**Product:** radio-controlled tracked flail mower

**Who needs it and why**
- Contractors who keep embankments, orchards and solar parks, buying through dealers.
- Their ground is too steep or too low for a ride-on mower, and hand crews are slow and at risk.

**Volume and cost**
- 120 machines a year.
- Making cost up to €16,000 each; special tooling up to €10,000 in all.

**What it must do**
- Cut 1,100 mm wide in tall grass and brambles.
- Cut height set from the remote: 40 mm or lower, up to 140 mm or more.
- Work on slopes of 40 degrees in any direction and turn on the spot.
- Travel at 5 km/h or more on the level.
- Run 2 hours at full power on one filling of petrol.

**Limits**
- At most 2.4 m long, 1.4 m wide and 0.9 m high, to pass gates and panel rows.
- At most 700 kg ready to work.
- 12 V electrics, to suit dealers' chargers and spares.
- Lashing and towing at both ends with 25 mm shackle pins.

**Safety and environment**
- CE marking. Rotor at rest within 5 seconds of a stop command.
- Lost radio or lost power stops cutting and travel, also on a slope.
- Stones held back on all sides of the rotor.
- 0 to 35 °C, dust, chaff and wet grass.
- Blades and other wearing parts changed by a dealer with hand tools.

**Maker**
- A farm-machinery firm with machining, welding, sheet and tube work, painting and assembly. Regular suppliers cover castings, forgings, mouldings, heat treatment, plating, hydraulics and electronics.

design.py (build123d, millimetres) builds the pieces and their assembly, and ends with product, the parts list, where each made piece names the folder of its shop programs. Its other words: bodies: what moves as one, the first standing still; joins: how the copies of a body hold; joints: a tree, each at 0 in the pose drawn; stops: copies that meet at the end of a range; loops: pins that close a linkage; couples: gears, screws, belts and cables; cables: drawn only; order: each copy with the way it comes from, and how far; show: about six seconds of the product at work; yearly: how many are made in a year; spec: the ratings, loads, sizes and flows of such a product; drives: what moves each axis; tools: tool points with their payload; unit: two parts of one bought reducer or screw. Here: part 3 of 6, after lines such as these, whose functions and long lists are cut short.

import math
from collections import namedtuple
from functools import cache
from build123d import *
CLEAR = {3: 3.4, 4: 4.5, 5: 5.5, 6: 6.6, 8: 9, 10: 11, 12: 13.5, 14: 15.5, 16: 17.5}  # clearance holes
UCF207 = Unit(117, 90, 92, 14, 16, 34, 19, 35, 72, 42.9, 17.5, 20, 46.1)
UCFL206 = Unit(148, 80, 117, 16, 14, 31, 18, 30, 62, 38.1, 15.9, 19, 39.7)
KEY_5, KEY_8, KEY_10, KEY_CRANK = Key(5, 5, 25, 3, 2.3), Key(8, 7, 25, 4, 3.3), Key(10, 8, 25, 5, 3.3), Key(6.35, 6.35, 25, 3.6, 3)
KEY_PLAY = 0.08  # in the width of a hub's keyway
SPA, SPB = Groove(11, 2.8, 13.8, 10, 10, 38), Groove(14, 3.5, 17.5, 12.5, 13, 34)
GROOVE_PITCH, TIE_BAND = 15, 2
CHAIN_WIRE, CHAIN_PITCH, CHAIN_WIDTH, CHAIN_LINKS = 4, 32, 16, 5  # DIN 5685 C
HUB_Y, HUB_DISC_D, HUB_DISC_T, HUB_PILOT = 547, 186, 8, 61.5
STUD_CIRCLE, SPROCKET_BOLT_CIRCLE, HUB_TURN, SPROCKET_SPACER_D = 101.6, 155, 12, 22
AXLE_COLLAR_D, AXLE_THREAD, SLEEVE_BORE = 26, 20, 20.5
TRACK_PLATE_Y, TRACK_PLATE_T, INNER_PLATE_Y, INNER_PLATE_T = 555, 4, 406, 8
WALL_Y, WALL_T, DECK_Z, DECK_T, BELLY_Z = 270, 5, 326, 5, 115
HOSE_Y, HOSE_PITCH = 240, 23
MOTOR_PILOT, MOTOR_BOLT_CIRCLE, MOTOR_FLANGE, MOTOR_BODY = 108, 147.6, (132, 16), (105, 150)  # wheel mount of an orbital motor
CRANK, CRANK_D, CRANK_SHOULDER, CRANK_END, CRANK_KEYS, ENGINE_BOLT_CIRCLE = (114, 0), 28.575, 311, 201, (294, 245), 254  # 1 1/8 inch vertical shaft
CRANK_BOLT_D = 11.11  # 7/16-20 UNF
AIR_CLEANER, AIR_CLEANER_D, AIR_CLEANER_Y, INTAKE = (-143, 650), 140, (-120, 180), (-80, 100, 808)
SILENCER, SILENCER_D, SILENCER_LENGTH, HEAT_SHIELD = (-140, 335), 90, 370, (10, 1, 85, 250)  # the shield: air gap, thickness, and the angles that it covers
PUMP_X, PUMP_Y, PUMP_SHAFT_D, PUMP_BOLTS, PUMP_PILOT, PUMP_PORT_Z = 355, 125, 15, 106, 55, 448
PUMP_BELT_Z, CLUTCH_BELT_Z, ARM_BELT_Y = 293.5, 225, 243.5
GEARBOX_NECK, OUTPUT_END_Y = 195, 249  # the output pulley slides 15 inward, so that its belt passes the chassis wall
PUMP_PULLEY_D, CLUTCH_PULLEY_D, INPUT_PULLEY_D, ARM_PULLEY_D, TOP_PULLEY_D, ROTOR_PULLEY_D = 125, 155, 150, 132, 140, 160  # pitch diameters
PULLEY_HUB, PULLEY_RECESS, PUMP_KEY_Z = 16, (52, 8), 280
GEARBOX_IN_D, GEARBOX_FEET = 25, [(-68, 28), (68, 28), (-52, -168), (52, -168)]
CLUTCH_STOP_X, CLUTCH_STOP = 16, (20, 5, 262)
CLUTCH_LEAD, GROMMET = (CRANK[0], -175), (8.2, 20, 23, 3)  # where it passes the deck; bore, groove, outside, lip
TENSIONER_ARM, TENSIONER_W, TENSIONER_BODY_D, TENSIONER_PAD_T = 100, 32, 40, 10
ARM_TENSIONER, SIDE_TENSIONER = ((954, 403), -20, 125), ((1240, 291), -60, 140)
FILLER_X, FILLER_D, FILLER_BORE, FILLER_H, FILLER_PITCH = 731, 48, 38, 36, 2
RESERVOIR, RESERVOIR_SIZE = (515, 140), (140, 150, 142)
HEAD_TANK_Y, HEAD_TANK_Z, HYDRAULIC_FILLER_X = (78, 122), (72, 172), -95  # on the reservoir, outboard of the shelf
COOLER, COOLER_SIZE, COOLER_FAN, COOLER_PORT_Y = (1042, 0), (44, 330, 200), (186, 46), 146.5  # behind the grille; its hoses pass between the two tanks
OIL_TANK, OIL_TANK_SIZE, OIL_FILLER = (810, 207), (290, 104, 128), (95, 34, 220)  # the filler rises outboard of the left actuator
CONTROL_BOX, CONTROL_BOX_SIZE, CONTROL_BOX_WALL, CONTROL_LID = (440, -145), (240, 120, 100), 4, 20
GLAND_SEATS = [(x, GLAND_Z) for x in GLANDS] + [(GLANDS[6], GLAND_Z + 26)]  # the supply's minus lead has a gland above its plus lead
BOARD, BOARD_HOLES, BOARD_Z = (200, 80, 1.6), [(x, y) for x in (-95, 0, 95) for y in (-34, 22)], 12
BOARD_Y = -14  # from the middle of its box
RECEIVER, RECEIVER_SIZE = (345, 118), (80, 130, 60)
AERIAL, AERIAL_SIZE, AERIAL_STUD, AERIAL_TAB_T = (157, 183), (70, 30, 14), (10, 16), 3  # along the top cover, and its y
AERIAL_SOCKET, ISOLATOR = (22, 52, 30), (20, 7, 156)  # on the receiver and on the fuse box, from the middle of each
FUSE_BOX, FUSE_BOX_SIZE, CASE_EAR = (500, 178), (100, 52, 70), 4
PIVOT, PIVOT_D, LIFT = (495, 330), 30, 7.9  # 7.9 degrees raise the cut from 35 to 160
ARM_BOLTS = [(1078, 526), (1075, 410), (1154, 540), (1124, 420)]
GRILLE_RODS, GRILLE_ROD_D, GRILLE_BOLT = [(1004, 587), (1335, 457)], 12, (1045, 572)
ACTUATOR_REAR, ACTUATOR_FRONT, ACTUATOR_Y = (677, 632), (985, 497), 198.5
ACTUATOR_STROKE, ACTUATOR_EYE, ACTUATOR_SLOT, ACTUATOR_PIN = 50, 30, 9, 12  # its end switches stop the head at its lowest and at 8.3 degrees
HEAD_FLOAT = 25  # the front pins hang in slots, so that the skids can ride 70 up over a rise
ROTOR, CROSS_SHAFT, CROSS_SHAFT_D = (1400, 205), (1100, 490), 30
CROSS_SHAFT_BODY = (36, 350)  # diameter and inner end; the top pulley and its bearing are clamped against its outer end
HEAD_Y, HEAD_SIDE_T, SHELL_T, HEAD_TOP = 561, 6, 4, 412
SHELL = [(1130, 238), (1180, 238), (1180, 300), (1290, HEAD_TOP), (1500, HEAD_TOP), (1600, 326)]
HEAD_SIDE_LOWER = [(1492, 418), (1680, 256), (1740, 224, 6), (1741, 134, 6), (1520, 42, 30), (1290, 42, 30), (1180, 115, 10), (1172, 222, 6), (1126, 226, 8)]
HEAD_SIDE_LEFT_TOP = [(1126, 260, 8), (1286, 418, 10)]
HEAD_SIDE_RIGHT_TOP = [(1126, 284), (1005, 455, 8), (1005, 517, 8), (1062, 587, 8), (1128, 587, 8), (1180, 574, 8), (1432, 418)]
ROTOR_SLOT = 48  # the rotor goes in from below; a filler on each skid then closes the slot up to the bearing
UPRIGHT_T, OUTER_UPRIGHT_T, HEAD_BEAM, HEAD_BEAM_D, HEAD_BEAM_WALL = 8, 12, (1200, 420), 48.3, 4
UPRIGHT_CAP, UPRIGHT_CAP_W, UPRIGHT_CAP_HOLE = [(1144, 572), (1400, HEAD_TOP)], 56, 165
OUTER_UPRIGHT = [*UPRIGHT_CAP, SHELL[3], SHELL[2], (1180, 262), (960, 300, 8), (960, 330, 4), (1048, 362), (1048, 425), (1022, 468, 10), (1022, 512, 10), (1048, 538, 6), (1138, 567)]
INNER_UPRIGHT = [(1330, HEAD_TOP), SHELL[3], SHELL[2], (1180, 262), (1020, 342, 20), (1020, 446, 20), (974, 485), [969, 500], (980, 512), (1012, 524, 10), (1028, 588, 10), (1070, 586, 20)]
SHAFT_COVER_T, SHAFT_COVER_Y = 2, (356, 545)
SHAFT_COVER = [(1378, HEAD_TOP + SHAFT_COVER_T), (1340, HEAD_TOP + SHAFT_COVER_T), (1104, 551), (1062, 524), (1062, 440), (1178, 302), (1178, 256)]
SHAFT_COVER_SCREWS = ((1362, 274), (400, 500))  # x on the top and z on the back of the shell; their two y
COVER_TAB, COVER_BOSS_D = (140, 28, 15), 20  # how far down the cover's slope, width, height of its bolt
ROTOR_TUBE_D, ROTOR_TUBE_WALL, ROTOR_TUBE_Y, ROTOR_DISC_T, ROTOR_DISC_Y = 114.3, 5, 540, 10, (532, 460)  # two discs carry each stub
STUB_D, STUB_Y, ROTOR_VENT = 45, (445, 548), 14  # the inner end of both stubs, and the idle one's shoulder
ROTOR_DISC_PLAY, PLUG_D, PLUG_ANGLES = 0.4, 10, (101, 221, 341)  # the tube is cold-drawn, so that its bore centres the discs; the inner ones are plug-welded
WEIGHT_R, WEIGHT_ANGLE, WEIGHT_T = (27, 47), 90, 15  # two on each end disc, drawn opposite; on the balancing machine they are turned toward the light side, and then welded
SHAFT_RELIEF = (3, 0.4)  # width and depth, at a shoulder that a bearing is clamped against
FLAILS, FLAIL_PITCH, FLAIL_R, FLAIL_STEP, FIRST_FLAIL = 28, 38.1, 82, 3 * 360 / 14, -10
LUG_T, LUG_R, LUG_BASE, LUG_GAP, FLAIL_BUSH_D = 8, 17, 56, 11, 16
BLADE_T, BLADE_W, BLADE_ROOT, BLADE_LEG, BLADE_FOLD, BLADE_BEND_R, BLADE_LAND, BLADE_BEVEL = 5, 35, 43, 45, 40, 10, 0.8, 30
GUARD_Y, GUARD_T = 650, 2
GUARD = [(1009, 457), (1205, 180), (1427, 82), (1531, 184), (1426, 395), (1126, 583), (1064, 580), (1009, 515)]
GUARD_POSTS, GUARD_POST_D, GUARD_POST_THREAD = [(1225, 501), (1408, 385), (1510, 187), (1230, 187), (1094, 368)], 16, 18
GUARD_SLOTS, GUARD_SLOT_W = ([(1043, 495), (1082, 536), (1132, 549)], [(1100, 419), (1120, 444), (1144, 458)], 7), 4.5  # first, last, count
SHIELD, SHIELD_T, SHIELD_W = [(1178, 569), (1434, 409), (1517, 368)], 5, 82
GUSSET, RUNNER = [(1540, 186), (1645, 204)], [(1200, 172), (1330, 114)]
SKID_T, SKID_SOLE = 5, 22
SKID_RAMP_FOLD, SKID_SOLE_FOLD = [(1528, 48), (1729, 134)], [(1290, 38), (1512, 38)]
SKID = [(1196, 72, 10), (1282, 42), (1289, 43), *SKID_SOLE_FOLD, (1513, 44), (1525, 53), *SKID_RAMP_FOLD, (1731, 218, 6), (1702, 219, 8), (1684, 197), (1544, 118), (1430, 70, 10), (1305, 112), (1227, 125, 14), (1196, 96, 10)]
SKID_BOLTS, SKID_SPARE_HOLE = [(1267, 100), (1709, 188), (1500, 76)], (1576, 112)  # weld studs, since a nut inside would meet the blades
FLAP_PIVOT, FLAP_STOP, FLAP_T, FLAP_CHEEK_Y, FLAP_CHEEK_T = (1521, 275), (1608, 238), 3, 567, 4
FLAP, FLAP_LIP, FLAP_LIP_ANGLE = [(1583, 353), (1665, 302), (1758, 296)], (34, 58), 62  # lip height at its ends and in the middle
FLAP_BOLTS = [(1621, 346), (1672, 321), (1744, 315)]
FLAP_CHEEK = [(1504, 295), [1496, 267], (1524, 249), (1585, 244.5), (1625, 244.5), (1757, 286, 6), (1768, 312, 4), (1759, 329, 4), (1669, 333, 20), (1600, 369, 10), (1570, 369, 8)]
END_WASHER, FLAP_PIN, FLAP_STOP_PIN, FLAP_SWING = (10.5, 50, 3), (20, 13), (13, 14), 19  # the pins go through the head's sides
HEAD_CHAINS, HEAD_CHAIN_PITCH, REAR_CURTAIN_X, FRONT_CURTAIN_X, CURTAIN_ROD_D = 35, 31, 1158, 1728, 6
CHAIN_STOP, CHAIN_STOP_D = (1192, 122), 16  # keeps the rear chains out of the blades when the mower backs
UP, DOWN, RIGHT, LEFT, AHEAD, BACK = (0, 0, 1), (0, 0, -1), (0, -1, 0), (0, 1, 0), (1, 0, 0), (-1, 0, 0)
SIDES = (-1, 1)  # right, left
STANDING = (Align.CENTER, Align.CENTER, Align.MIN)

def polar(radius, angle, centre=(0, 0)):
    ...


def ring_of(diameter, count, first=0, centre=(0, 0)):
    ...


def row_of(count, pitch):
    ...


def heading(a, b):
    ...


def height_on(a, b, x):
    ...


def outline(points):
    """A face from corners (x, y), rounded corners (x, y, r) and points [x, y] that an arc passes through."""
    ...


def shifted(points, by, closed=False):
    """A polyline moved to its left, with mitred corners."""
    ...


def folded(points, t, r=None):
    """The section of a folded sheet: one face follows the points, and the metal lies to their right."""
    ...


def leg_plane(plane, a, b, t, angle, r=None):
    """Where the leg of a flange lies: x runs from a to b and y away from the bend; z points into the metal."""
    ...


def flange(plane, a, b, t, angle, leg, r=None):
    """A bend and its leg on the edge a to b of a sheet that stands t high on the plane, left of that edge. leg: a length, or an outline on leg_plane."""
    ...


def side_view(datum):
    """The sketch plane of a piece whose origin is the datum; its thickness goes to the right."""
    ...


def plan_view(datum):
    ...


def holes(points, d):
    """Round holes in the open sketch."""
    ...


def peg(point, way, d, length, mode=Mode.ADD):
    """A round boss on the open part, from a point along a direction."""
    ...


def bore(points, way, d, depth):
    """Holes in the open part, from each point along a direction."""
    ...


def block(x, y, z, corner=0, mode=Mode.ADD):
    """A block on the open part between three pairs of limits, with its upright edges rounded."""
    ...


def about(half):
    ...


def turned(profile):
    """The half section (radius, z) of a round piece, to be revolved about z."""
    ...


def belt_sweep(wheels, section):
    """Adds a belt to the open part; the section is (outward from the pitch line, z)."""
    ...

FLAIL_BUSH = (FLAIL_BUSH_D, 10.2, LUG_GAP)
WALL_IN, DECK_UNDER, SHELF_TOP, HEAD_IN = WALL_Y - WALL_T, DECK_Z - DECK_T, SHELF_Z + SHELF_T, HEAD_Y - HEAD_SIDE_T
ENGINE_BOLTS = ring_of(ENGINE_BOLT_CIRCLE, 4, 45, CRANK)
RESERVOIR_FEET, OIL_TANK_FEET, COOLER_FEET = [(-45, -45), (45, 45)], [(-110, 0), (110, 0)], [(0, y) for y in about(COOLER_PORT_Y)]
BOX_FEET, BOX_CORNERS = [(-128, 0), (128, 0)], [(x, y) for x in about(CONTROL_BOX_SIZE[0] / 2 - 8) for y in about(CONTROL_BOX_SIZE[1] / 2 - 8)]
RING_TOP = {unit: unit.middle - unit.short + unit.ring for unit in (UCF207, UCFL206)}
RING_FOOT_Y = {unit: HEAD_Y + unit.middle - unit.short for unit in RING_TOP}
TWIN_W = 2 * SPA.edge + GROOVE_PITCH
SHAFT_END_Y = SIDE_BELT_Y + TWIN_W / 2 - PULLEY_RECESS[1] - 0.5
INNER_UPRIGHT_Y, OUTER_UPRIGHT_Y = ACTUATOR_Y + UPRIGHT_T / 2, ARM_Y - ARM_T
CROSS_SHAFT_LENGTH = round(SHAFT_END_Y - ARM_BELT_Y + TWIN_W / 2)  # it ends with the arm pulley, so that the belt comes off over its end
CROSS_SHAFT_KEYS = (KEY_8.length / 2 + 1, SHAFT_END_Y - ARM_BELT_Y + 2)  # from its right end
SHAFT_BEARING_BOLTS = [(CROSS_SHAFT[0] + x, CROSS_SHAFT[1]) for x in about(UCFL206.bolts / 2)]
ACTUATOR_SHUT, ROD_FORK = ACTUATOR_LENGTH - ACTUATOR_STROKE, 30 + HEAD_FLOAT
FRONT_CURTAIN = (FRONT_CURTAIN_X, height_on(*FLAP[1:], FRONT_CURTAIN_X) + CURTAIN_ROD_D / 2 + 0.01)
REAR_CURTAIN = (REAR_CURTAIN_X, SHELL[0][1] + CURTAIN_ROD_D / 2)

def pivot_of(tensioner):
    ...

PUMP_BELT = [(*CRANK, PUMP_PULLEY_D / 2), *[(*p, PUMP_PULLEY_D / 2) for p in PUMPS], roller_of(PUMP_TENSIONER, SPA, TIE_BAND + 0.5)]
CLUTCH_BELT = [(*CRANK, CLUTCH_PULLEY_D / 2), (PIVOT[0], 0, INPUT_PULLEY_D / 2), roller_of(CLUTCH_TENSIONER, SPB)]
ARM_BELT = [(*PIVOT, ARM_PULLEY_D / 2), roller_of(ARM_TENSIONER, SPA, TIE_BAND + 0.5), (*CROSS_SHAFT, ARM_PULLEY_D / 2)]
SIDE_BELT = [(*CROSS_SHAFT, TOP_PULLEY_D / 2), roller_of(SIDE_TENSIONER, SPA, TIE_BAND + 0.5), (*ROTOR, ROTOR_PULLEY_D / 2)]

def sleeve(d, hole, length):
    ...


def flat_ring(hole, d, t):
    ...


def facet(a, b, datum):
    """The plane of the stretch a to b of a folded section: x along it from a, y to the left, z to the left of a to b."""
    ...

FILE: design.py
def head_side(top, drive):
    with BuildPart() as side:
        with BuildSketch(side_view(ROTOR)):
            add(outline(HEAD_SIDE_LOWER + top))
            holes([ROTOR], UCF207.bore + 15)
            with Locations(ROTOR):
                Rectangle(ROTOR_SLOT, ROTOR[1], align=(Align.CENTER, Align.MAX), mode=Mode.SUBTRACT)
            holes([FLAP_PIVOT], FLAP_PIN[0] + 0.2)
            holes([FLAP_STOP], FLAP_STOP_PIN[0] + 0.2)
            holes([REAR_CURTAIN], CURTAIN_ROD_D if drive else CLEAR[6])  # tapped on the right, where the belt guard leaves no room for a nut
            if drive:
                holes([CROSS_SHAFT], CROSS_SHAFT_D + 15)
                holes(SHAFT_BEARING_BOLTS, CLEAR[14])
                holes([pivot_of(SIDE_TENSIONER)], CLEAR[10])
        extrude(amount=HEAD_SIDE_T)
    return side.part


@cache
def make_head_side_right():
    return head_side(HEAD_SIDE_RIGHT_TOP, True)


@cache
def make_head_side_left():
    return head_side(HEAD_SIDE_LEFT_TOP, False)


@cache
def make_outer_upright():
    with BuildPart() as upright:
        with BuildSketch(side_view(CROSS_SHAFT)):
            add(outline(OUTER_UPRIGHT))
            holes([CROSS_SHAFT], CROSS_SHAFT_D + 15)
            holes(SHAFT_BEARING_BOLTS, CLEAR[14])
            holes(ARM_BOLTS, 10)
            holes([pivot_of(ARM_TENSIONER)], 22)  # for the tensioner's screw and its key
        extrude(amount=OUTER_UPRIGHT_T)
    return upright.part


@cache
def make_upright_cap():
    with BuildPart() as cap:
        with BuildSketch():
            RectangleRounded(math.dist(*UPRIGHT_CAP), UPRIGHT_CAP_W, 3, align=(Align.MIN, Align.CENTER))
            holes([(UPRIGHT_CAP_HOLE, 0)], CLEAR[8])
        extrude(amount=SHIELD_T)
    return cap.part


@cache
def make_inner_upright():
    aim = heading(ACTUATOR_REAR, ACTUATOR_FRONT)
    with BuildPart() as upright:
        with BuildSketch(side_view(CROSS_SHAFT)):
            add(outline(INNER_UPRIGHT))
            holes([CROSS_SHAFT], 90)  # hand hole to the arm belt
            holes([HEAD_BEAM], HEAD_BEAM_D + 0.3)
            with Locations(polar(HEAD_FLOAT / 2, aim, ACTUATOR_FRONT)):
                SlotCenterToCenter(HEAD_FLOAT, ACTUATOR_PIN + 0.3, rotation=aim, mode=Mode.SUBTRACT)
            holes([pivot_of(ARM_TENSIONER)], CLEAR[10])
            holes([GRILLE_BOLT], 8)
        extrude(amount=UPRIGHT_T)
    return upright.part


@cache
def make_head_beam():
    with BuildPart() as beam:
        with BuildSketch():
            Circle(HEAD_BEAM_D / 2)
            Circle(HEAD_BEAM_D / 2 - HEAD_BEAM_WALL, mode=Mode.SUBTRACT)
        extrude(amount=OUTER_UPRIGHT_Y - OUTER_UPRIGHT_T, both=True)
    return beam.part


@cache
def make_chain_stop():
    with BuildPart() as rod:
        Cylinder(CHAIN_STOP_D / 2, 2 * HEAD_IN)
    return rod.part


GUARD_POST_LENGTH = GUARD_Y - GUARD_T - HEAD_Y


@cache
def make_guard_post():
    with BuildPart() as post:
        Cylinder(GUARD_POST_D / 2, GUARD_POST_LENGTH, align=STANDING)
        bore([(0, 0, GUARD_POST_LENGTH)], DOWN, 8, GUARD_POST_THREAD)
    return post.part


@cache
def make_guard_shield():
    """Keeps branches off the top of the belt guard; x runs down its slope, y = 0 lies on the head's side."""
    length, nose = math.dist(*SHIELD[:2]), math.dist(*SHIELD[1:])
    with BuildPart() as shield:
        extrude(outline([(0, 0), (0, -SHIELD_W, 6), (length, -SHIELD_W), (length, 0)]), SHIELD_T)
        add(flange(Plane.XY, (length, -SHIELD_W), (length, 0), SHIELD_T, 12, [(0, 0), (SHIELD_W, 0), (SHIELD_W, nose), (SHIELD_W - 8, nose), (0, 30)]))
    return shield.part


def fender(length, width, flat):
    with BuildPart() as part:
        extrude(outline([(0, 0), (0, -width, 3), (flat, -width), (length, -5), (length, 0)]), SHIELD_T)
    return part.part


@cache
def make_guard_gusset():
    return fender(math.dist(*GUSSET), SHIELD_W, 12)


@cache
def make_guard_runner():
    return fender(math.dist(*RUNNER), SHIELD_W, 100)


@cache
def make_belt_guard():
    view, face, depth = side_view(CROSS_SHAFT), shifted(GUARD, 2 * GUARD_T, closed=True), GUARD_Y - HEAD_Y - 2 * GUARD_T - 1
    first, last, count = GUARD_SLOTS
    with BuildPart() as guard:
        with BuildSketch(view):
            add(outline(face))
            holes(GUARD_POSTS, CLEAR[8])
            for k in range(count):
                arc = [Vector(*a) + (Vector(*b) - Vector(*a)) * (k / (count - 1)) for a, b in zip(first, last)]
                SlotArc(Edge.make_three_point_arc(*arc), GUARD_SLOT_W, mode=Mode.SUBTRACT)
        extrude(amount=GUARD_T)
        for a, b in zip(face, face[1:] + face[:1]):
            add(flange(view, polar(0.4, heading(a, b), a), polar(0.4, heading(b, a), b), GUARD_T, -90, depth))
    return guard.part


@cache
def make_shaft_cover():
    local = lambda x, y, z: (x - CROSS_SHAFT[0], y, z - CROSS_SHAFT[1])
    (top, back), spots = SHAFT_COVER_SCREWS
    middle, half = sum(SHAFT_COVER_Y) / 2, (SHAFT_COVER_Y[1] - SHAFT_COVER_Y[0]) / 2
    slope, (along, width, height) = facet(SHAFT_COVER[2], SHAFT_COVER[1], CROSS_SHAFT), COVER_TAB
    with BuildPart() as cover:
        extrude(side_view(CROSS_SHAFT) * folded(SHAFT_COVER[::-1], SHAFT_COVER_T), half, both=True)
        add(flange(slope.offset(-SHAFT_COVER_T), (along + width / 2, half), (along - width / 2, half), SHAFT_COVER_T, 90, [(0, 0), (width, 0), (width, 2 * height - 4, 8), (0, 2 * height - 4, 8)]))
        bore([slope.from_local_coords((along, half, height))], LEFT, CLEAR[8], 2 * SHAFT_COVER_T)
        bore([local(top, middle - y, HEAD_TOP) for y in spots], UP, CLEAR[8], SHAFT_COVER_T)
        bore([local(SHELL[1][0], middle - y, back) for y in spots], BACK, CLEAR[8], SHAFT_COVER_T)
    return cover.part


COVER_BOSS_LENGTH = SHAFT_COVER_Y[0] - 2 * SHAFT_COVER_T - OUTER_UPRIGHT_Y


@cache
def make_cover_boss():
    return flat_ring(8, COVER_BOSS_D, COVER_BOSS_LENGTH)


@cache
def make_skid_right():
    view = side_view(ROTOR)
    with BuildPart() as skid:
        with BuildSketch(view):
            add(outline(SKID))
            holes(SKID_BOLTS + [SKID_SPARE_HOLE], CLEAR[10])
        extrude(amount=SKID_T)
        for edge in (SKID_SOLE_FOLD, SKID_RAMP_FOLD):
            add(flange(view, *edge, SKID_T, 90, SKID_SOLE))
    return skid.part


@cache
def make_skid_left():
    return mirror(make_skid_right(), Plane.XZ)


@cache
def make_slot_filler():
    """Lies flush in the head's side, from its lower edge to the bearing's flange."""
    half, low, high = ROTOR_SLOT / 2 - 0.4, HEAD_SIDE_LOWER[4][1], ROTOR[1] - UCF207.length / 2 - 0.5
    with BuildPart() as filler:
        extrude(side_view(ROTOR) * outline([(ROTOR[0] + x, z, 2) for x, z in ((-half, low), (half, low), (half, high), (-half, high))]), HEAD_SIDE_T)
    return filler.part


@cache
def make_flap():
    half, run = FLAP_CHEEK_Y - FLAP_CHEEK_T, math.dist(*FLAP[1:])
    apron = facet(*FLAP[1:], FLAP_PIVOT)
    with BuildPart() as flap:
        extrude(side_view(FLAP_PIVOT) * folded(FLAP, FLAP_T), half, both=True)
        add(flange(apron.offset(-FLAP_T), (run, -half), (run, half), FLAP_T, FLAP_LIP_ANGLE,
                   [(0, 0), (2 * half, 0), (2 * half, FLAP_LIP[0] - 14), (2 * half - 60, FLAP_LIP[0] + 14), (half, FLAP_LIP[1]), (60, FLAP_LIP[0] + 14), (0, FLAP_LIP[0] - 14)]))
        with BuildSketch(apron):
            with Locations(*[(FRONT_CURTAIN_X - FLAP[1][0], y) for y in row_of(HEAD_CHAINS, HEAD_CHAIN_PITCH)]):
                SlotOverall(CHAIN_WIDTH + 3, CHAIN_WIRE + 1.5)
        extrude(amount=-FLAP_T, mode=Mode.SUBTRACT)
    return flap.part


@cache
def make_flap_end():
    start, end = ((x, height_on(*run, x)) for x, run in ((1592, FLAP[:2]), (1756, FLAP[1:])))
    with BuildPart() as plate:
        with BuildSketch(side_view(FLAP_PIVOT)):
            add(outline([start, (*FLAP[1], 6), end, (1758, 328, 4), (1669, 333, 20), (1602, 367, 4)]))
            holes(FLAP_BOLTS, CLEAR[8])
            with Locations((FRONT_CURTAIN[0], FRONT_CURTAIN[1] - 3)):
                SlotCenterToCenter(6, CURTAIN_ROD_D + 1, rotation=90, mode=Mode.SUBTRACT)  # the chain rod goes in here
        extrude(amount=FLAP_CHEEK_T)
    return plate.part


@cache
def make_flap_cheek():
    with BuildPart() as cheek:
        with BuildSketch(side_view(FLAP_PIVOT)):
            add(outline(FLAP_CHEEK))
            holes([FLAP_PIVOT], FLAP_PIN[0] + 0.5)
            holes(FLAP_BOLTS, CLEAR[8])
        extrude(amount=FLAP_CHEEK_T)
    return cheek.part


@cache
def make_flap_pin():
    return flat_ring(10, *FLAP_PIN)


@cache
def make_flap_stop():
    with BuildPart() as stop:
        Cylinder(FLAP_STOP_PIN[0] / 2, FLAP_STOP_PIN[1], align=STANDING)
    return stop.part


# ---------------------------------------------------------------- rotor

PLUG_HOLES = [((*polar(ROTOR_TUBE_D / 2, angle), z), (*polar(-1, angle), 0)) for z in about(ROTOR_DISC_Y[1] - ROTOR_DISC_T / 2) for angle in PLUG_ANGLES]


@cache
def make_rotor_tube():
    with BuildPart() as tube:
        with BuildSketch():
            Circle(ROTOR_TUBE_D / 2)
            Circle(ROTOR_TUBE_D / 2 - ROTOR_TUBE_WALL, mode=Mode.SUBTRACT)
        extrude(amount=ROTOR_TUBE_Y, both=True)
        for mouth, way in PLUG_HOLES:
            bore([mouth], way, PLUG_D, 2 * ROTOR_TUBE_WALL)
    return tube.part


@cache
def make_rotor_disc():
    with BuildPart() as disc:
        with BuildSketch():
            Circle((ROTOR_TUBE_D - ROTOR_DISC_PLAY) / 2 - ROTOR_TUBE_WALL)
            holes([(0, 0)], STUB_D + 0.3)
        extrude(amount=ROTOR_DISC_T)
    return disc.part


@cache
def make_balance_weight():
    (inner, outer), half = WEIGHT_R, WEIGHT_ANGLE / 2
    with BuildPart() as weight:
        extrude(outline([polar(outer, -half), [outer, 0], polar(outer, half), polar(inner, half), [inner, 0], polar(inner, -half)]), WEIGHT_T)
    return weight.part

def stub_profile(drive):
    """The end bolt clamps pulley and bearing against the drive stub's shoulder; the idle stub leaves its bearing free to find its place."""
    r, big, (width, depth) = UCF207.bore / 2, STUB_D / 2, SHAFT_RELIEF
    shoulder, end = (y - STUB_Y[0] for y in ((RING_FOOT_Y[UCF207], SHAFT_END_Y) if drive else (STUB_Y[1], IDLE_STUB_END)))
    root = [(r - depth, shoulder), (r - depth, shoulder + width), (r, shoulder + width)] if drive else [(r + 2, shoulder), (r, shoulder + 4)]
    return [(big - 1, 0), (big, 1), (big, shoulder), *root, (r, end - 1), (r - 1, end)]


def key_seat(key, d, z):
    """The floor of a keyway on the +x side of a shaft, centred at z."""
    return Location(Plane((d / 2 - key.shaft, 0, z), UP, AHEAD))


def keyway(key, d, z):
    add(Solid.extrude(key_seat(key, d, z) * outline(slot_points(key.length, key.width)), (key.height, 0, 0)), mode=Mode.SUBTRACT)


def slot_points(length, width):
    x, r = (length - width) / 2, width / 2
    return [(-x, -r), (x, -r), [x + r, 0], (x, r), (-x, r), [-x - r, 0]]


STUB_KEY = SHAFT_END_Y - STUB_Y[0] - KEY_10.length / 2 - 1
IDLE_STUB_END = round(HEAD_Y + RING_TOP[UCF207] + 1)


@cache
def make_drive_stub():
    profile = stub_profile(True)
    with BuildPart() as stub:
        revolve(turned([(0, 0), *profile, (0, profile[-1][1])]), Axis.Z)
        bore([(0, 0, profile[-1][1])], DOWN, 10, AXLE_THREAD)
        keyway(KEY_10, UCF207.bore, STUB_KEY)
    return stub.part


@cache
def make_idle_stub():
    profile = stub_profile(False)
    with BuildPart() as stub:
        revolve(turned([(0, 0), *profile, (0, profile[-1][1])]), Axis.Z)
        bore([(0, 0, 0)], UP, ROTOR_VENT, profile[-1][1])  # vents the rotor tube
    return stub.part


@cache
def make_rotor_lug():
    foot = math.degrees(math.asin(LUG_BASE / ROTOR_TUBE_D))
    with BuildPart() as lug:
        with BuildSketch(plan_view((FLAIL_R, 0))):
            add(outline([polar(ROTOR_TUBE_D / 2, -foot), polar(LUG_R, -72, (FLAIL_R, 0)), [FLAIL_R + LUG_R, 0], polar(LUG_R, 72, (FLAIL_R, 0)), polar(ROTOR_TUBE_D / 2, foot), [ROTOR_TUBE_D / 2, 0]]))
            holes([(FLAIL_R, 0)], 10.4)
        extrude(amount=LUG_T)
    return lug.part


@cache
def make_flail_bush():
    return sleeve(*FLAIL_BUSH)


@cache
def blade_blank():
    """The blade as cut and bent: its cutting leg lies along x."""
    half = BLADE_W / 2
    root = (Plane.XY, (0, half), (0, -half), BLADE_T, -BLADE_FOLD)
    with BuildPart() as blank:
        extrude(outline([(0, -half), (BLADE_LEG, -half), (BLADE_LEG, half), (0, half)]), BLADE_T)
        add(flange(*root, [(0, 0), (BLADE_W, 0), (BLADE_W, BLADE_ROOT), [half, BLADE_ROOT + half], (0, BLADE_ROOT)], BLADE_BEND_R))
        eye = leg_plane(*root, BLADE_BEND_R)
        bore([eye.from_local_coords((half, BLADE_ROOT))], eye.z_dir, FLAIL_BUSH_D + 0.5, BLADE_T)
    return blank.part


@cache
def make_y_blade():
    with BuildPart() as blade:
        add(blade_blank())
        for s in SIDES:  # both edges cut, so that a worn blade can be turned round
            edge = [(s * (BLADE_W / 2 - run), BLADE_LAND + run * math.tan(math.radians(BLADE_BEVEL))) for run in (-1, 12)]
            extrude(Plane.YZ * outline([*edge, (edge[0][0], edge[1][1])]), 2 * BLADE_LEG, both=True, mode=Mode.SUBTRACT)
    return blade.part


# ---------------------------------------------------------------- pulleys and cross shaft

def groove_width(groove, depth):
    """Width of a V groove at a depth below its pitch line."""
    return groove.pitch_w - 2 * depth * math.tan(math.radians(groove.angle / 2))


def pulley_rim(pitch_d, groove, count):
    """The rim from its -z face to its +z face, with the belt's middle at z = 0."""
    r, low, half = pitch_d / 2 + groove.above, groove.depth - groove.above, groove.edge + (count - 1) * GROOVE_PITCH / 2
    top, floor = groove_width(groove, -groove.above) / 2, groove_width(groove, low) / 2
    grooves = [p for z in row_of(count, GROOVE_PITCH) for p in ((r, z - top), (r - groove.depth, z - floor), (r - groove.depth, z + floor), (r, z + top))]
    return [(r - 0.5, -half), (r, 0.5 - half), *grooves, (r, half - 0.5), (r - 0.5, half)]


Pulley = namedtuple("Pulley", "pitch_d groove count bore key hub set_screw recess")  # the hub stands out on +z, the recess for an end washer lies on -z
CRANK_PULLEY = Pulley(PUMP_PULLEY_D, SPA, 2, CRANK_D, KEY_CRANK, None, 0, False)
PUMP_PULLEY = Pulley(PUMP_PULLEY_D, SPA, 2, PUMP_SHAFT_D, KEY_5, (38, PULLEY_HUB), 6, False)
INPUT_PULLEY = Pulley(INPUT_PULLEY_D, SPB, 1, GEARBOX_IN_D, KEY_8, (54, PULLEY_HUB), 8, False)
ARM_PULLEY = Pulley(ARM_PULLEY_D, SPA, 2, CROSS_SHAFT_D, KEY_8, (58, PULLEY_HUB), 8, False)
TOP_PULLEY = Pulley(TOP_PULLEY_D, SPA, 2, CROSS_SHAFT_D, KEY_8, (40, RING_TOP[UCF207] - RING_TOP[UCFL206]), 0, True)
ROTOR_PULLEY = Pulley(ROTOR_PULLEY_D, SPA, 2, UCF207.bore, KEY_10, None, 0, True)


def pulley_profile(p):
    """Outside and bore, each from -z to +z."""
    outside = pulley_rim(p.pitch_d, p.groove, p.count)
    low, high, r = outside[0][1], outside[-1][1], p.bore / 2 + 0.01
    if p.hub:
        outside += [(p.hub[0] / 2, high), (p.hub[0] / 2, high + p.hub[1] - 0.5), (p.hub[0] / 2 - 0.5, high + p.hub[1])]
        high += p.hub[1]
    mouth = [(PULLEY_RECESS[0] / 2, low), (PULLEY_RECESS[0] / 2, low + PULLEY_RECESS[1]), (r, low + PULLEY_RECESS[1])] if p.recess else [(r + 0.5, low), (r, low + 0.5)]
    return outside, mouth + [(r, high)]


def set_screw_z(p):
    return pulley_rim(p.pitch_d, p.groove, p.count)[-1][1] + p.hub[1] / 2


def pulley(p):
    outside, inside = pulley_profile(p)
    with BuildPart() as part:
        revolve(turned(outside + inside[::-1]), Axis.Z)
        block((0, p.bore / 2 + p.key.hub), about((p.key.width + KEY_PLAY) / 2), (outside[0][1], outside[-1][1]), mode=Mode.SUBTRACT)  # keyway
        if p.set_screw:
            bore([(0, 0, set_screw_z(p))], LEFT, p.set_screw, p.hub[0] / 2)
    return part.part


@cache
def make_crank_pulley():
    return pulley(CRANK_PULLEY)


@cache
def make_pump_pulley():
    return pulley(PUMP_PULLEY)


@cache
def make_input_pulley():
    return pulley(INPUT_PULLEY)


@cache
def make_arm_pulley():
    return pulley(ARM_PULLEY)


@cache
def make_top_pulley():
    return pulley(TOP_PULLEY)


@cache
def make_rotor_pulley():
    return pulley(ROTOR_PULLEY)


def cross_shaft_profile():
    r, body, (width, depth) = CROSS_SHAFT_D / 2, CROSS_SHAFT_BODY[0] / 2, SHAFT_RELIEF
    shoulder, step = SHAFT_END_Y - RING_FOOT_Y[UCFL206], SHAFT_END_Y - CROSS_SHAFT_BODY[1]
    return [(r - 1, 0), (r, 1), (r, shoulder - width), (r - depth, shoulder - width), (r - depth, shoulder), (body, shoulder),
            (body, step - 6), (r, step), (r, CROSS_SHAFT_LENGTH - 1), (r - 1, CROSS_SHAFT_LENGTH)]


@cache
def make_cross_shaft():
    with BuildPart() as shaft:
        revolve(turned([(0, 0), *cross_shaft_profile(), (0, CROSS_SHAFT_LENGTH)]), Axis.Z)
        bore([(0, 0, 0)], UP, 10, AXLE_THREAD)
        for z in CROSS_SHAFT_KEYS:
            keyway(KEY_8, CROSS_SHAFT_D, z)
    return shaft.part


# ---------------------------------------------------------------- bought units

def v_belt(wheels, groove, count):
    """Drawn in place, about its first pulley; two ribs are tied by a band."""
    low = groove.belt_h - groove.above
    top, foot = groove_width(groove, -groove.above) / 2 - 0.01, groove_width(groove, low) / 2 - 0.01
    section = [p for z in row_of(count, GROOVE_PITCH) for p in ((groove.above, z - top), (-low, z - foot), (-low, z + foot), (groove.above, z + top))]
    if count > 1:
        clear, back = groove.above + 0.5, groove.above + 0.5 + TIE_BAND
        section = [(back, section[0][1]), *section[:4], (clear, section[3][1]), (clear, section[4][1]), *section[4:], (back, section[-1][1])]
    wheels = [(x - wheels[0][0], y - wheels[0][1], r) for x, y, r in wheels]
    with BuildPart() as belt:
        belt_sweep(wheels, section)
    return belt.part


@cache
def make_pump_belt():
    return v_belt(PUMP_BELT, SPA, 2)


@cache
def make_clutch_belt():
    return v_belt(CLUTCH_BELT, SPB, 1)


@cache
def make_arm_belt():
    return v_belt(ARM_BELT, SPA, 2)


@cache
def make_side_belt():
    return v_belt(SIDE_BELT, SPA, 2)


def tensioner_levels(reach):
    """Where the arm begins and where the screw's head bears; on a short reach the roller runs between arm and wall."""
    arm = reach - TENSIONER_W / 2 - 7 if reach > 50 else reach + TENSIONER_W / 2 + 1
    return arm, 5 * math.floor((arm - 10) / 5) + 3


@cache
def make_tensioner(reach):
    """Rubber-sprung element and arm, seated on z = 0 and clamped by one screw from the front; the roller's pin stands at +x."""
    arm, seat = tensioner_levels(reach)
    with BuildPart() as body:
        Cylinder(TENSIONER_BODY_D / 2, arm, align=STANDING)
        with BuildSketch(Plane.XY.offset(arm)):
            with Locations((TENSIONER_ARM / 2, 0)):
                SlotCenterToCenter(TENSIONER_ARM, 30)
        extrude(amount=5)
        ends = sorted((arm + 2.5, reach + math.copysign(TENSIONER_W / 2 - 4, reach - arm)))
        peg((TENSIONER_ARM, 0, ends[0]), UP, 12, ends[1] - ends[0])
        bore([(0, 0, 0)], UP, 10.5, seat)
        bore([(0, 0, seat)], UP, 19, arm)
    return body.part


@cache
def make_tensioner_roller(d):
    """Rim and web on a hub that holds the bearings."""
    r, half = d / 2, TENSIONER_W / 2
    face = [(6.03, half), (20, half), (21, 4), (r - 7, 4), (r - 6, half), (r - 1, half), (r, half - 1)]
    with BuildPart() as roller:
        revolve(turned([(u, -z) for u, z in face] + face[::-1]), Axis.Z)
    return roller.part


def engine_point(x, y, z):
    return x - CRANK[0], y, z - DECK_Z


@cache
def make_engine():
    """V-twin with a vertical shaft; the origin is the crankshaft's axis on the mounting face."""
    with BuildPart() as cowl:
        extrude(side_view((CRANK[0], DECK_Z)) * outline([(-118, 556), (248, 556), (248, 612, 14), (215, 630), (30, 632, 60), (-118, 580, 10)]), 200, both=True)
        extrude(Plane.XY.offset(200) * outline([(-240, -140, 20), (-120, -192, 60), (10, -136), [136, 0], (10, 136), (-120, 192, 60), (-240, 140, 20)]), 140, mode=Mode.INTERSECT)
    with BuildPart() as cylinder:  # along x from the crankshaft
        block((90, 300), about(38), (134, 214), 8)
        for x in range(118, 232, 12):  # cooling fins
            block((x, x + 5), about(54), (122, 228))
        for z in range(129, 220, 12):  # the head's fins
            block((238, 286), about(52), (z, z + 6), 6)
        extrude(Plane.YZ.offset(290) * outline([(-48, 142, 10), (48, 142, 10), (48, 236, 22), (-48, 236, 22)]), 32, taper=8)  # valve cover
    with BuildPart() as engine:
        revolve(turned([(0, 0), (138, 0), (138, 16), (126, 22), (126, 62), (131, 62), (131, 72), (122, 76), (122, 190), (134, 196), (134, 232), (0, 232)]), Axis.Z)
        for turn in (145, 215):
            add(cylinder.part.rotate(Axis.Z, turn))
        add(cowl.part)
        revolve(turned([(0, 290), (108, 290), (108, 322), (100, 330), (74, 334), (68, 346), (0, 347)]), Axis.Z)  # fan guard
        with PolarLocations(106, 44):
            with Locations((0, 0, 313)):
                Box(12, 6, 22, mode=Mode.SUBTRACT)
        with PolarLocations(44, 20):
            with Locations((0, 0, 347)):
                Box(40, 5, 10, mode=Mode.SUBTRACT)
        block((-225, -110), about(55), (170, 240), 12)  # throttle body between the cylinders
        peg((55, 135, 70), UP, 70, 150)  # starter motor
        peg((10, -110, 100), RIGHT, 76, 88)  # oil filter
        block((60, 100), (-150, -90), (120, 190), 5)  # injection controller with its plug
        block((90, 125), (40, 90), (125, 175), 5)  # the alternator's regulator
        for z in (40, 100):
            peg((-30, 100, z), LEFT, 18, 50)  # unions to the remote oil tank
        bore([(0, 0, 0)], UP, 40.1, 200)
        bore([(x - CRANK[0], y, 0) for x, y in ENGINE_BOLTS], UP, 10, 15)
    return engine.part


@cache
def make_crankshaft():
    shoulder, end = CRANK_SHOULDER - DECK_Z, CRANK_END - DECK_Z
    with BuildPart() as shaft:
        revolve(turned([(0, end), (CRANK_D / 2 - 1, end), (CRANK_D / 2, end + 1), (CRANK_D / 2, shoulder), (20, shoulder), (20, 199.9), (0, 199.9)]), Axis.Z)
        for z in CRANK_KEYS:
            keyway(KEY_CRANK, CRANK_D, z - DECK_Z)
        bore([(0, 0, end)], UP, CRANK_BOLT_D, 32)
    return shaft.part


@cache
def make_air_cleaner():
    r, (near, far) = AIR_CLEANER_D / 2, AIR_CLEANER_Y
    length, stack = far - near, engine_point(INTAKE[0], INTAKE[1], 0)
    can = Plane(engine_point(AIR_CLEANER[0], near, AIR_CLEANER[1]), AHEAD, LEFT)
    with BuildPart() as cleaner:
        add(can * Solid.revolve(turned([(0, 3), (44, 3), (46, 0), (r - 10, 0), (r - 3, 6), (r - 3, 50), (r + 1, 52), (r + 1, 70), (r - 4, 72), (r - 4, length - 8), (r - 12, length), (0, length)]), 360, Axis.Z))
        for turn in (-20, 160):  # latches of the service cover
            add(can * Rot(0, 0, turn) * Pos(r - 6, -9, 36) * Solid.make_box(14, 18, 56))
        top = INTAKE[2] - DECK_Z
        add(Pos(*stack[:2], 0) * Solid.revolve(turned([(0, top - 190), (23, top - 190), (23, top - 86), (26, top - 86), (26, top - 74), (23, top - 74), (23, top - 66), (30, top - 54), (64, top - 54),
                                                       (62, top - 26), (40, top - 17), (14, top - 3), (0, top)]), 360, Axis.Z))  # stack and rain cap
        hose = [engine_point(*p) for p in ((AIR_CLEANER[0] + 30, far - 34, 648), (-22, far - 34, 672), (-22, 60, 672), (-22, 60, 640))]
        for a, b in zip(hose, hose[1:]):  # clean-air hose to the throttle body
            peg(a, Vector(b) - Vector(a), 54, math.dist(a, b))
        with Locations(*hose[1:3]):
            Sphere(28)
        for y in (-40, 100):  # saddles on the cowl
            corner = engine_point(AIR_CLEANER[0] - 10, y, 575)
            block((corner[0], corner[0] + 70), (y, y + 24), (corner[2], corner[2] + 50))
        peg(engine_point(-22, 60, 645), DOWN, 50, 45)
        add(make_engine(), mode=Mode.SUBTRACT)
    return max(cleaner.part.solids(), key=lambda s: s.volume)


@cache
def make_silencer():
    with BuildPart() as silencer:
        peg(engine_point(SILENCER[0], -SILENCER_LENGTH / 2, SILENCER[1]), LEFT, SILENCER_D, SILENCER_LENGTH)
        fillet(silencer.edges().filter_by(GeomType.CIRCLE), 10)
        for s in SIDES:
            peg(engine_point(-112, s * 140, SILENCER[1]), UP, 32, 129 + DECK_Z - SILENCER[1])  # a pipe from each head
        peg(engine_point(SILENCER[0], 60, SILENCER[1]), DOWN, 32, 90)  # tail pipe
        bore([engine_point(SILENCER[0], 60, SILENCER[1] - 90)], UP, 28, 40)
    return silencer.part


@cache
def make_heat_shield():
    """Stands off the silencer on three feet, between it and the tail guard."""
    gap, t, start, end = HEAT_SHIELD
    r, view = SILENCER_D / 2 + gap, side_view((CRANK[0], DECK_Z))
    arc = lambda radius, a, b: [polar(radius, a, SILENCER), list(polar(radius, (a + b) / 2, SILENCER)), polar(radius, b, SILENCER)]
    with BuildPart() as shield:
        extrude(view * outline(arc(r + t, start, end) + arc(r, end, start)), SILENCER_LENGTH / 2, both=True)
        for y in row_of(3, 150):
            extrude(view.offset(y) * outline(arc(r + t / 2, 150, 190) + arc(SILENCER_D / 2, 190, 150)), t, both=True)
    return shield.part


@cache
def make_clutch_field():
    """Coil, brake plate and torque arm; z counts from the clutch belt."""
    top, stop = PUMP_BELT_Z - TWIN_W / 2 - CLUTCH_BELT_Z - 2, CLUTCH_STOP_X - CRANK[0]
    with BuildPart() as field:
        revolve(turned([(22.05, 27.5), (75, 27.5), (75, top), (22.05, top)]), Axis.Z)
        block((stop - 18, -60), about(14), (top - 4, top), 4)
        block((stop - 12, stop + 12), about(3.5), (top - 4, top), mode=Mode.SUBTRACT)  # the stop stands loosely in this slot
        block(about(10), (-95, -70), (30, top - 4))  # plug
    return field.part


@cache
def make_clutch_pulley():
    """Hub, friction rotor, armature and pulley, drawn engaged."""
    top, end = PUMP_BELT_Z - TWIN_W / 2 - CLUTCH_BELT_Z, CRANK_END - 1 - CLUTCH_BELT_Z
    with BuildPart() as pulley:
        revolve(turned([(CRANK_D / 2 + 0.01, end), (22, end), (22, -SPB.edge), *pulley_rim(CLUTCH_PULLEY_D, SPB, 1), (50, SPB.edge), (50, 16), (78, 16), (78, 27), (22, 27), (22, top - 1.9), (26, top - 1.9), (26, top), (CRANK_D / 2 + 0.01, top)]), Axis.Z)
        block((0, CRANK_D / 2 + KEY_CRANK.hub), about((KEY_CRANK.width + KEY_PLAY) / 2), (end, top), mode=Mode.SUBTRACT)
    return pulley.part


@cache
def make_crank_bolt():
    with BuildPart() as bolt:
        revolve(turned(shank(CRANK_BOLT_D, 25.4) + [(21, 0), (21, 4), (0, 4)]), Axis.Z)
        add(hexagon(16, 4, 7))
    return bolt.part


@cache
def make_pump():
    """Variable piston pump with charge pump; its loop and brake ports face -y."""
    ports = PUMP_PORT_Z - DECK_Z
    with BuildPart() as pump:
        with BuildSketch():
            SlotCenterToCenter(PUMP_BOLTS, 28)
        extrude(amount=14)
        block(about(40), about(45), (0, 108), 16)
        block(about(43), about(47), (108, 138), 6)
        peg((0, 0, 138), UP, 56, 12)
        peg((0, 0, 0), DOWN, PUMP_PILOT, DECK_T)
        for x, d in ((-HOSE_PITCH, 22), (0, 12), (HOSE_PITCH, 22)):
            peg((x, -40, ports), RIGHT, d, 22)
        for y in about(22):  # charge inlet and case drain, on either face
            peg((-50, y, ports - 30), AHEAD, 18, 100)
        block(about(24), (45, 88), (24, 92), 4)  # the servo turns the swash plate, springs back to neutral and works the brake valve
        peg((0, 66, 92), UP, 16, 12)  # its plug
        peg((-36, 66, 46), AHEAD, 36, 72)  # its motor
        bore([(0, 0, -DECK_T)], UP, PUMP_SHAFT_D + 0.1, 110)
        bore([(x, 0, 0) for x in about(PUMP_BOLTS / 2)], UP, 8, 14)
    return pump.part


@cache
def make_pump_shaft():
    end = PUMP_BELT_Z - TWIN_W / 2 - PULLEY_HUB - DECK_Z
    with BuildPart() as shaft:
        peg((0, 0, end), UP, PUMP_SHAFT_D, 104.9 - end)
        keyway(KEY_5, PUMP_SHAFT_D, PUMP_KEY_Z - DECK_Z)
    return shaft.part


@cache
def make_wheel_motor():
    """Orbital motor with a spring-applied brake; z points outward from its flange's back."""
    d, length = MOTOR_BODY
    elbows = INNER_PLATE_Y - HOSE_Y
    with BuildPart() as motor:
        revolve(turned([(0, -length), (d / 2 - 3, -length), (d / 2, 3 - length), (d / 2, -92), (d / 2 - 4, -92), (d / 2 - 4, -62), (d / 2, -62), (d / 2, -9), (MOTOR_PILOT / 2, -8), (MOTOR_PILOT / 2, 0),
                        (46, 0), (44, 106), (40, 110), (0, 110)]), Axis.Z)
        block(about(MOTOR_FLANGE[0] / 2), about(MOTOR_FLANGE[0] / 2), (0, MOTOR_FLANGE[1]), 14)
        for y, size in ((-HOSE_PITCH, 22), (0, 12), (HOSE_PITCH, 22)):
            peg((0, y, -length), DOWN, size, elbows - length + size / 2)
            peg((0, y, -elbows), AHEAD, size - 2, 32)
        bore([(x, y, 0) for x, y in ring_of(MOTOR_BOLT_CIRCLE, 4, 45)], UP, CLEAR[12], MOTOR_FLANGE[1])
        bore([(0, 0, 110)], DOWN, 35.1, 200)
    return motor.part


@cache
def make_wheel_hub():
    face = HUB_Y - INNER_PLATE_Y
    with BuildPart() as hub:
        revolve(turned([(0, -89.9), (17.5, -89.9), (17.5, 111), (30, 111), (34, face - 12), (61, face - 12), (61, face), (HUB_PILOT / 2, face), (HUB_PILOT / 2, face + 11), (28, face + 13),
                        (28, face + 38, 6), (0, face + 40)]), Axis.Z)
        for x, y in ring_of(STUD_CIRCLE, 4):
            peg((x, y, face), UP, 12, 24)
    return hub.part


@cache
def make_gearbox():
    """Bevel box: the input points down, the output to the right along the arms' pivot."""
    foot = DECK_Z - PIVOT[1]
    with BuildPart() as case:
        block(about(50), about(50), about(55), 14)
        peg((0, 0, 0), RIGHT, 64, GEARBOX_NECK)
        peg((0, 0, 0), DOWN, 60, 76)
        peg((0, 0, 55), UP, 20, 8)  # filler plug
        for (a, y), (b, _) in (GEARBOX_FEET[:2], GEARBOX_FEET[2:]):
            block((a - 14, b + 14), (y - 14, y + 14), (foot, foot + 16), 8)
        add(Solid.make_box(84, 84, 84, Plane((-42, -42, -42))), mode=Mode.SUBTRACT)
        bore([(0, 0, 0)], RIGHT, CROSS_SHAFT_D + 0.1, GEARBOX_NECK)
        bore([(0, 0, 0)], DOWN, GEARBOX_IN_D + 0.1, 76)
        bore([(x, y, foot) for x, y in GEARBOX_FEET], UP, 10, 16)
    return case.part


def gearbox_shaft(d, length, key_at, side):
    """Along +z from the meeting point of the two pitch cones; its bevel gear lies on that side or on the other."""
    with BuildPart() as shaft:
        revolve(turned([(r, side * z) for r, z in ((0, 22), (21.8, 22), (35.8, 36), (31, 41.9), (0, 41.9))]), Axis.Z)
        revolve(turned([(0, side * 22), (d / 2, side * 22), (d / 2, length - 1), (d / 2 - 1, length), (0, length)]), Axis.Z)
        keyway(KEY_8, d, key_at)
    return shaft.part


INPUT_KEY, OUTPUT_KEY = PIVOT[1] - CLUTCH_BELT_Z + PULLEY_HUB / 2, OUTPUT_END_Y - KEY_8.length / 2 - 3


@cache
def make_gearbox_input():
    return gearbox_shaft(GEARBOX_IN_D, PIVOT[1] - CLUTCH_BELT_Z + SPB.edge + PULLEY_HUB, INPUT_KEY, 1)


@cache
def make_gearbox_output():
    return gearbox_shaft(CROSS_SHAFT_D, OUTPUT_END_Y, OUTPUT_KEY, -1)


def clevis(depth=22):
    """Slot and pin hole of an eye at the origin of the open actuator part."""
    add(Solid.make_box(2 * depth, ACTUATOR_SLOT, 40, Plane((-depth, -ACTUATOR_SLOT / 2, -20))), mode=Mode.SUBTRACT)
    bore([(0, -20, 0)], LEFT, ACTUATOR_PIN + 0.2, 40)


@cache
def make_actuator():
    """Along x from its rear pin; the motor hangs below the tube."""
    with BuildPart() as case:
        extrude(Plane.YZ.offset(35) * outline([(-28, -100, 24), (28, -100, 24), (28, 26, 14), (-28, 26, 14)]), 62)
        extrude(Plane.XZ * outline([(36, -15), (36, 15), (0, 15), [-15, 0], (0, -15)]), ACTUATOR_EYE / 2, both=True)
        peg((97, 0, -70), AHEAD, 50, 84)
        clevis()
    return case.part


@cache
def make_actuator_tube():
    with BuildPart() as tube:
        extrude(Plane.YZ.offset(97) * outline([(-20, -20, 8), (20, -20, 8), (20, 20, 8), (-20, 20, 8)]), ACTUATOR_SHUT - 97 - ROD_FORK - 2)
        bore([(97, 0, 0)], AHEAD, 26.2, ACTUATOR_SHUT)
    return tube.part


@cache
def make_actuator_rod():
    """Along x to its front pin at the origin."""
    with BuildPart() as rod:
        peg((97 - ACTUATOR_SHUT, 0, 0), AHEAD, 26, ACTUATOR_SHUT - 97 - ROD_FORK + 2)
        extrude(Plane.XZ * outline([(-ROD_FORK, 15), (-ROD_FORK, -15), (0, -15), [15, 0], (0, 15)]), ACTUATOR_EYE / 2, both=True)
        clevis(ROD_FORK - 8)
    return rod.part


def oil_vessel(size, feet):
    with BuildPart() as tank:
        block(about(size[0] / 2), about(size[1] / 2), (0, size[2]), 14)
        chamfer(tank.edges().group_by(Axis.Z)[-1], 5)
        block((-size[0] / 2 + 3, size[0] / 2 - 3), (-size[1] / 2 + 3, size[1] / 2 - 3), (18, size[2] - 8), 12, Mode.SUBTRACT)
        bore([(x, y, 0) for x, y in feet], UP, 8, 14)
    return tank.part


@cache
def make_reservoir():
    """Head tank and filler stand outboard of the shelf."""
    (low, high), middle = HEAD_TANK_Z, sum(HEAD_TANK_Y) / 2
    with BuildPart() as unit:
        add(oil_vessel(RESERVOIR_SIZE, RESERVOIR_FEET))
        block((HYDRAULIC_FILLER_X - 20, RESERVOIR_SIZE[0] / 2), HEAD_TANK_Y, HEAD_TANK_Z, 12)
        block(about(50), (RESERVOIR_SIZE[1] / 2 - 1, HEAD_TANK_Y[0]), (low + 8, low + 46))
        peg((HYDRAULIC_FILLER_X, middle, high), UP, 38, 14)  # filler cap
    return unit.part


@cache
def make_oil_cooler():
    """Tubes and fins between two headers, with the fan on its front."""
    (depth, width, height), (fan, shroud), core = COOLER_SIZE, COOLER_FAN, 2 * COOLER_PORT_Y - COOLER_SIZE[1] / 2
    with BuildPart() as cooler:
        block(about(depth / 2), about(width / 2), (0, height), 4)
        for z in row_of(12, 15):  # air passages
            block(about(depth / 2), about(core), (height / 2 + z - 4, height / 2 + z + 4), mode=Mode.SUBTRACT)
        peg((depth / 2, 0, height / 2), AHEAD, fan, shroud)
        bore([(depth / 2, 0, height / 2)], AHEAD, fan - 8, shroud)
        peg((depth / 2 + 6, 0, height / 2), AHEAD, 80, shroud - 6)  # the fan's motor, in its guard
        for z in row_of(15, 11):
            half = math.sqrt((fan / 2 - 2) ** 2 - z ** 2)
            block((depth / 2 + shroud - 3, depth / 2 + shroud), about(half), (height / 2 + z - 1.5, height / 2 + z + 1.5))
        bore([(x, y, 0) for x, y in COOLER_FEET], UP, 8, 14)
    return cooler.part


@cache
def make_oil_tank():
    (x, y, top), roof = OIL_FILLER, OIL_TANK_SIZE[2] - 6
    with BuildPart() as tank:
        add(oil_vessel(OIL_TANK_SIZE, OIL_TANK_FEET))
        peg((x, y, roof), UP, 32, top - roof)  # filler neck, and its cap with the dipstick
        peg((x, y, top), UP, 42, 16)
    return tank.part


@cache
def make_fuel_cap():
    """Seats on the neck's rim at z = 0."""
    with BuildPart() as cap:
        revolve(turned([(FILLER_D / 2, -24), (30, -24), (30, -8), (32, -6), (32, 17, 5), (0, 18), (0, 0), (FILLER_D / 2, 0)]), Axis.Z)
        with PolarLocations(34, 12):
            with Locations((0, 0, 6)):
                Cylinder(4, 26, mode=Mode.SUBTRACT)
    return cap.part


@cache
def make_fuel_tap():
    with BuildPart() as tap:
        peg((0, 0, 0), DOWN, 12, 12)
        add(hexagon(19, 0, 24))
        peg((0, 0, 24), UP, 8, 12)
        bore([(0, 0, -12)], UP, 5, 48)
    return tap.part


@cache
def make_control_box():
    (x, y, z), wall = CONTROL_BOX_SIZE, CONTROL_BOX_WALL
    with BuildPart() as box:
        block(about(x / 2), about(y / 2), (0, z), 6)
        block(about(x / 2 + 16), about(14), (0, CASE_EAR), 6)
        block(about(x / 2 - wall), about(y / 2 - wall), (wall, z), 3, Mode.SUBTRACT)
        for u, v in BOX_CORNERS:
            peg((u, v, 0), UP, 11, z)
        for u, v in BOARD_HOLES:
            peg((u, v + BOARD_Y, 0), UP, 6.5, BOARD_Z)
        bore([(u, v, z) for u, v in BOX_CORNERS], DOWN, 4, 14)
        bore([(u, v + BOARD_Y, BOARD_Z) for u, v in BOARD_HOLES], DOWN, 3, 8)
        bore([(u, v, 0) for u, v in BOX_FEET], UP, CLEAR[6], CASE_EAR)
        bore([(u, y / 2, v) for u, v in GLAND_SEATS], RIGHT, 12, wall)
    return box.part


@cache
def make_control_lid():
    (x, y, _), wall = CONTROL_BOX_SIZE, CONTROL_BOX_WALL
    with BuildPart() as lid:
        block(about(x / 2), about(y / 2), (0, CONTROL_LID), 6)
        chamfer(lid.edges().group_by(Axis.Z)[-1], 2)
        block(about(x / 2 - 15), about(y / 2 - wall), (0, CONTROL_LID - wall), 3, Mode.SUBTRACT)
        bore([(u, v, 0) for u, v in BOX_CORNERS], UP, CLEAR[4], CONTROL_LID)
        bore([(u, v, CONTROL_LID / 2) for u, v in BOX_CORNERS], UP, 8, CONTROL_LID)
    return lid.part


@cache
def make_gland():
    with BuildPart() as gland:
        peg((0, 0, 0), DOWN, 12, 8)
        add(hexagon(15, 0, 3.5))
        revolve(turned([(0, 3.5), (6, 3.5), (6, 5.5), (8.35, 5.5), (8.35, 16), (6, 22), (0, 22)]), Axis.Z)
        bore([(0, 0, -8)], UP, 7, 30)
    return gland.part


@cache
def make_grommet(hole=GROMMET[0]):
    _, groove, d, lip = GROMMET
    half = [(groove / 2, DECK_T / 2), (d / 2, DECK_T / 2), (groove / 2, DECK_T / 2 + lip), (hole / 2, DECK_T / 2 + lip)]
    with BuildPart() as grommet:
        revolve(turned([(r, -z) for r, z in half[::-1]] + half), Axis.Z)
    return grommet.part


def cased_unit(size, along):
    """A sealed case with a lid seam and a fixing ear at each end."""
    x, y, z = size
    ears = [(s * (x / 2 + 9), 0) if along == AHEAD else (0, s * (y / 2 + 9)) for s in SIDES]
    with BuildPart() as case:
        block(about(x / 2 - 1), about(y / 2 - 1), (0, z), 7)
        block(about(x / 2), about(y / 2), (z - 20, z), 8)
        chamfer(case.edges().group_by(Axis.Z)[-1], 3)
        with BuildSketch():
            SlotCenterPoint((0, 0), ears[1], 18)
        extrude(amount=CASE_EAR)
        bore([(u, v, 0) for u, v in ears], UP, CLEAR[6], CASE_EAR)
    return case.part


@cache
def make_receiver():
    with BuildPart() as receiver:
        add(cased_unit(RECEIVER_SIZE, LEFT))
        peg((*AERIAL_SOCKET[:2], RECEIVER_SIZE[2]), UP, 9, AERIAL_SOCKET[2])  # the aerial's plug
        peg((22, 0, 26), RIGHT, 22, RECEIVER_SIZE[1] / 2 + 14)  # plug
    return receiver.part


@cache
def make_aerial():
    """A low blade on a hollow stud, through which its lead leaves."""
    with BuildPart() as aerial:
        with BuildSketch():
            SlotOverall(*AERIAL_SIZE[:2])
        extrude(amount=AERIAL_SIZE[2])
        fillet(aerial.edges().group_by(Axis.Z)[-1], 5)
        peg((0, 0, 0), DOWN, *AERIAL_STUD)
    return aerial.part


@cache
def make_fuse_box():
    with BuildPart() as box:
        add(cased_unit(FUSE_BOX_SIZE, AHEAD))
        peg((*ISOLATOR[:2], FUSE_BOX_SIZE[2]), UP, 16, ISOLATOR[2] - FUSE_BOX_SIZE[2])  # the isolator's spindle and knob
        peg(ISOLATOR, UP, 36, 6)
        block((ISOLATOR[0] - 17, ISOLATOR[0] + 17), (ISOLATOR[1] - 5, ISOLATOR[1] + 5), (ISOLATOR[2] + 6, ISOLATOR[2] + 22), 4)
    return box.part
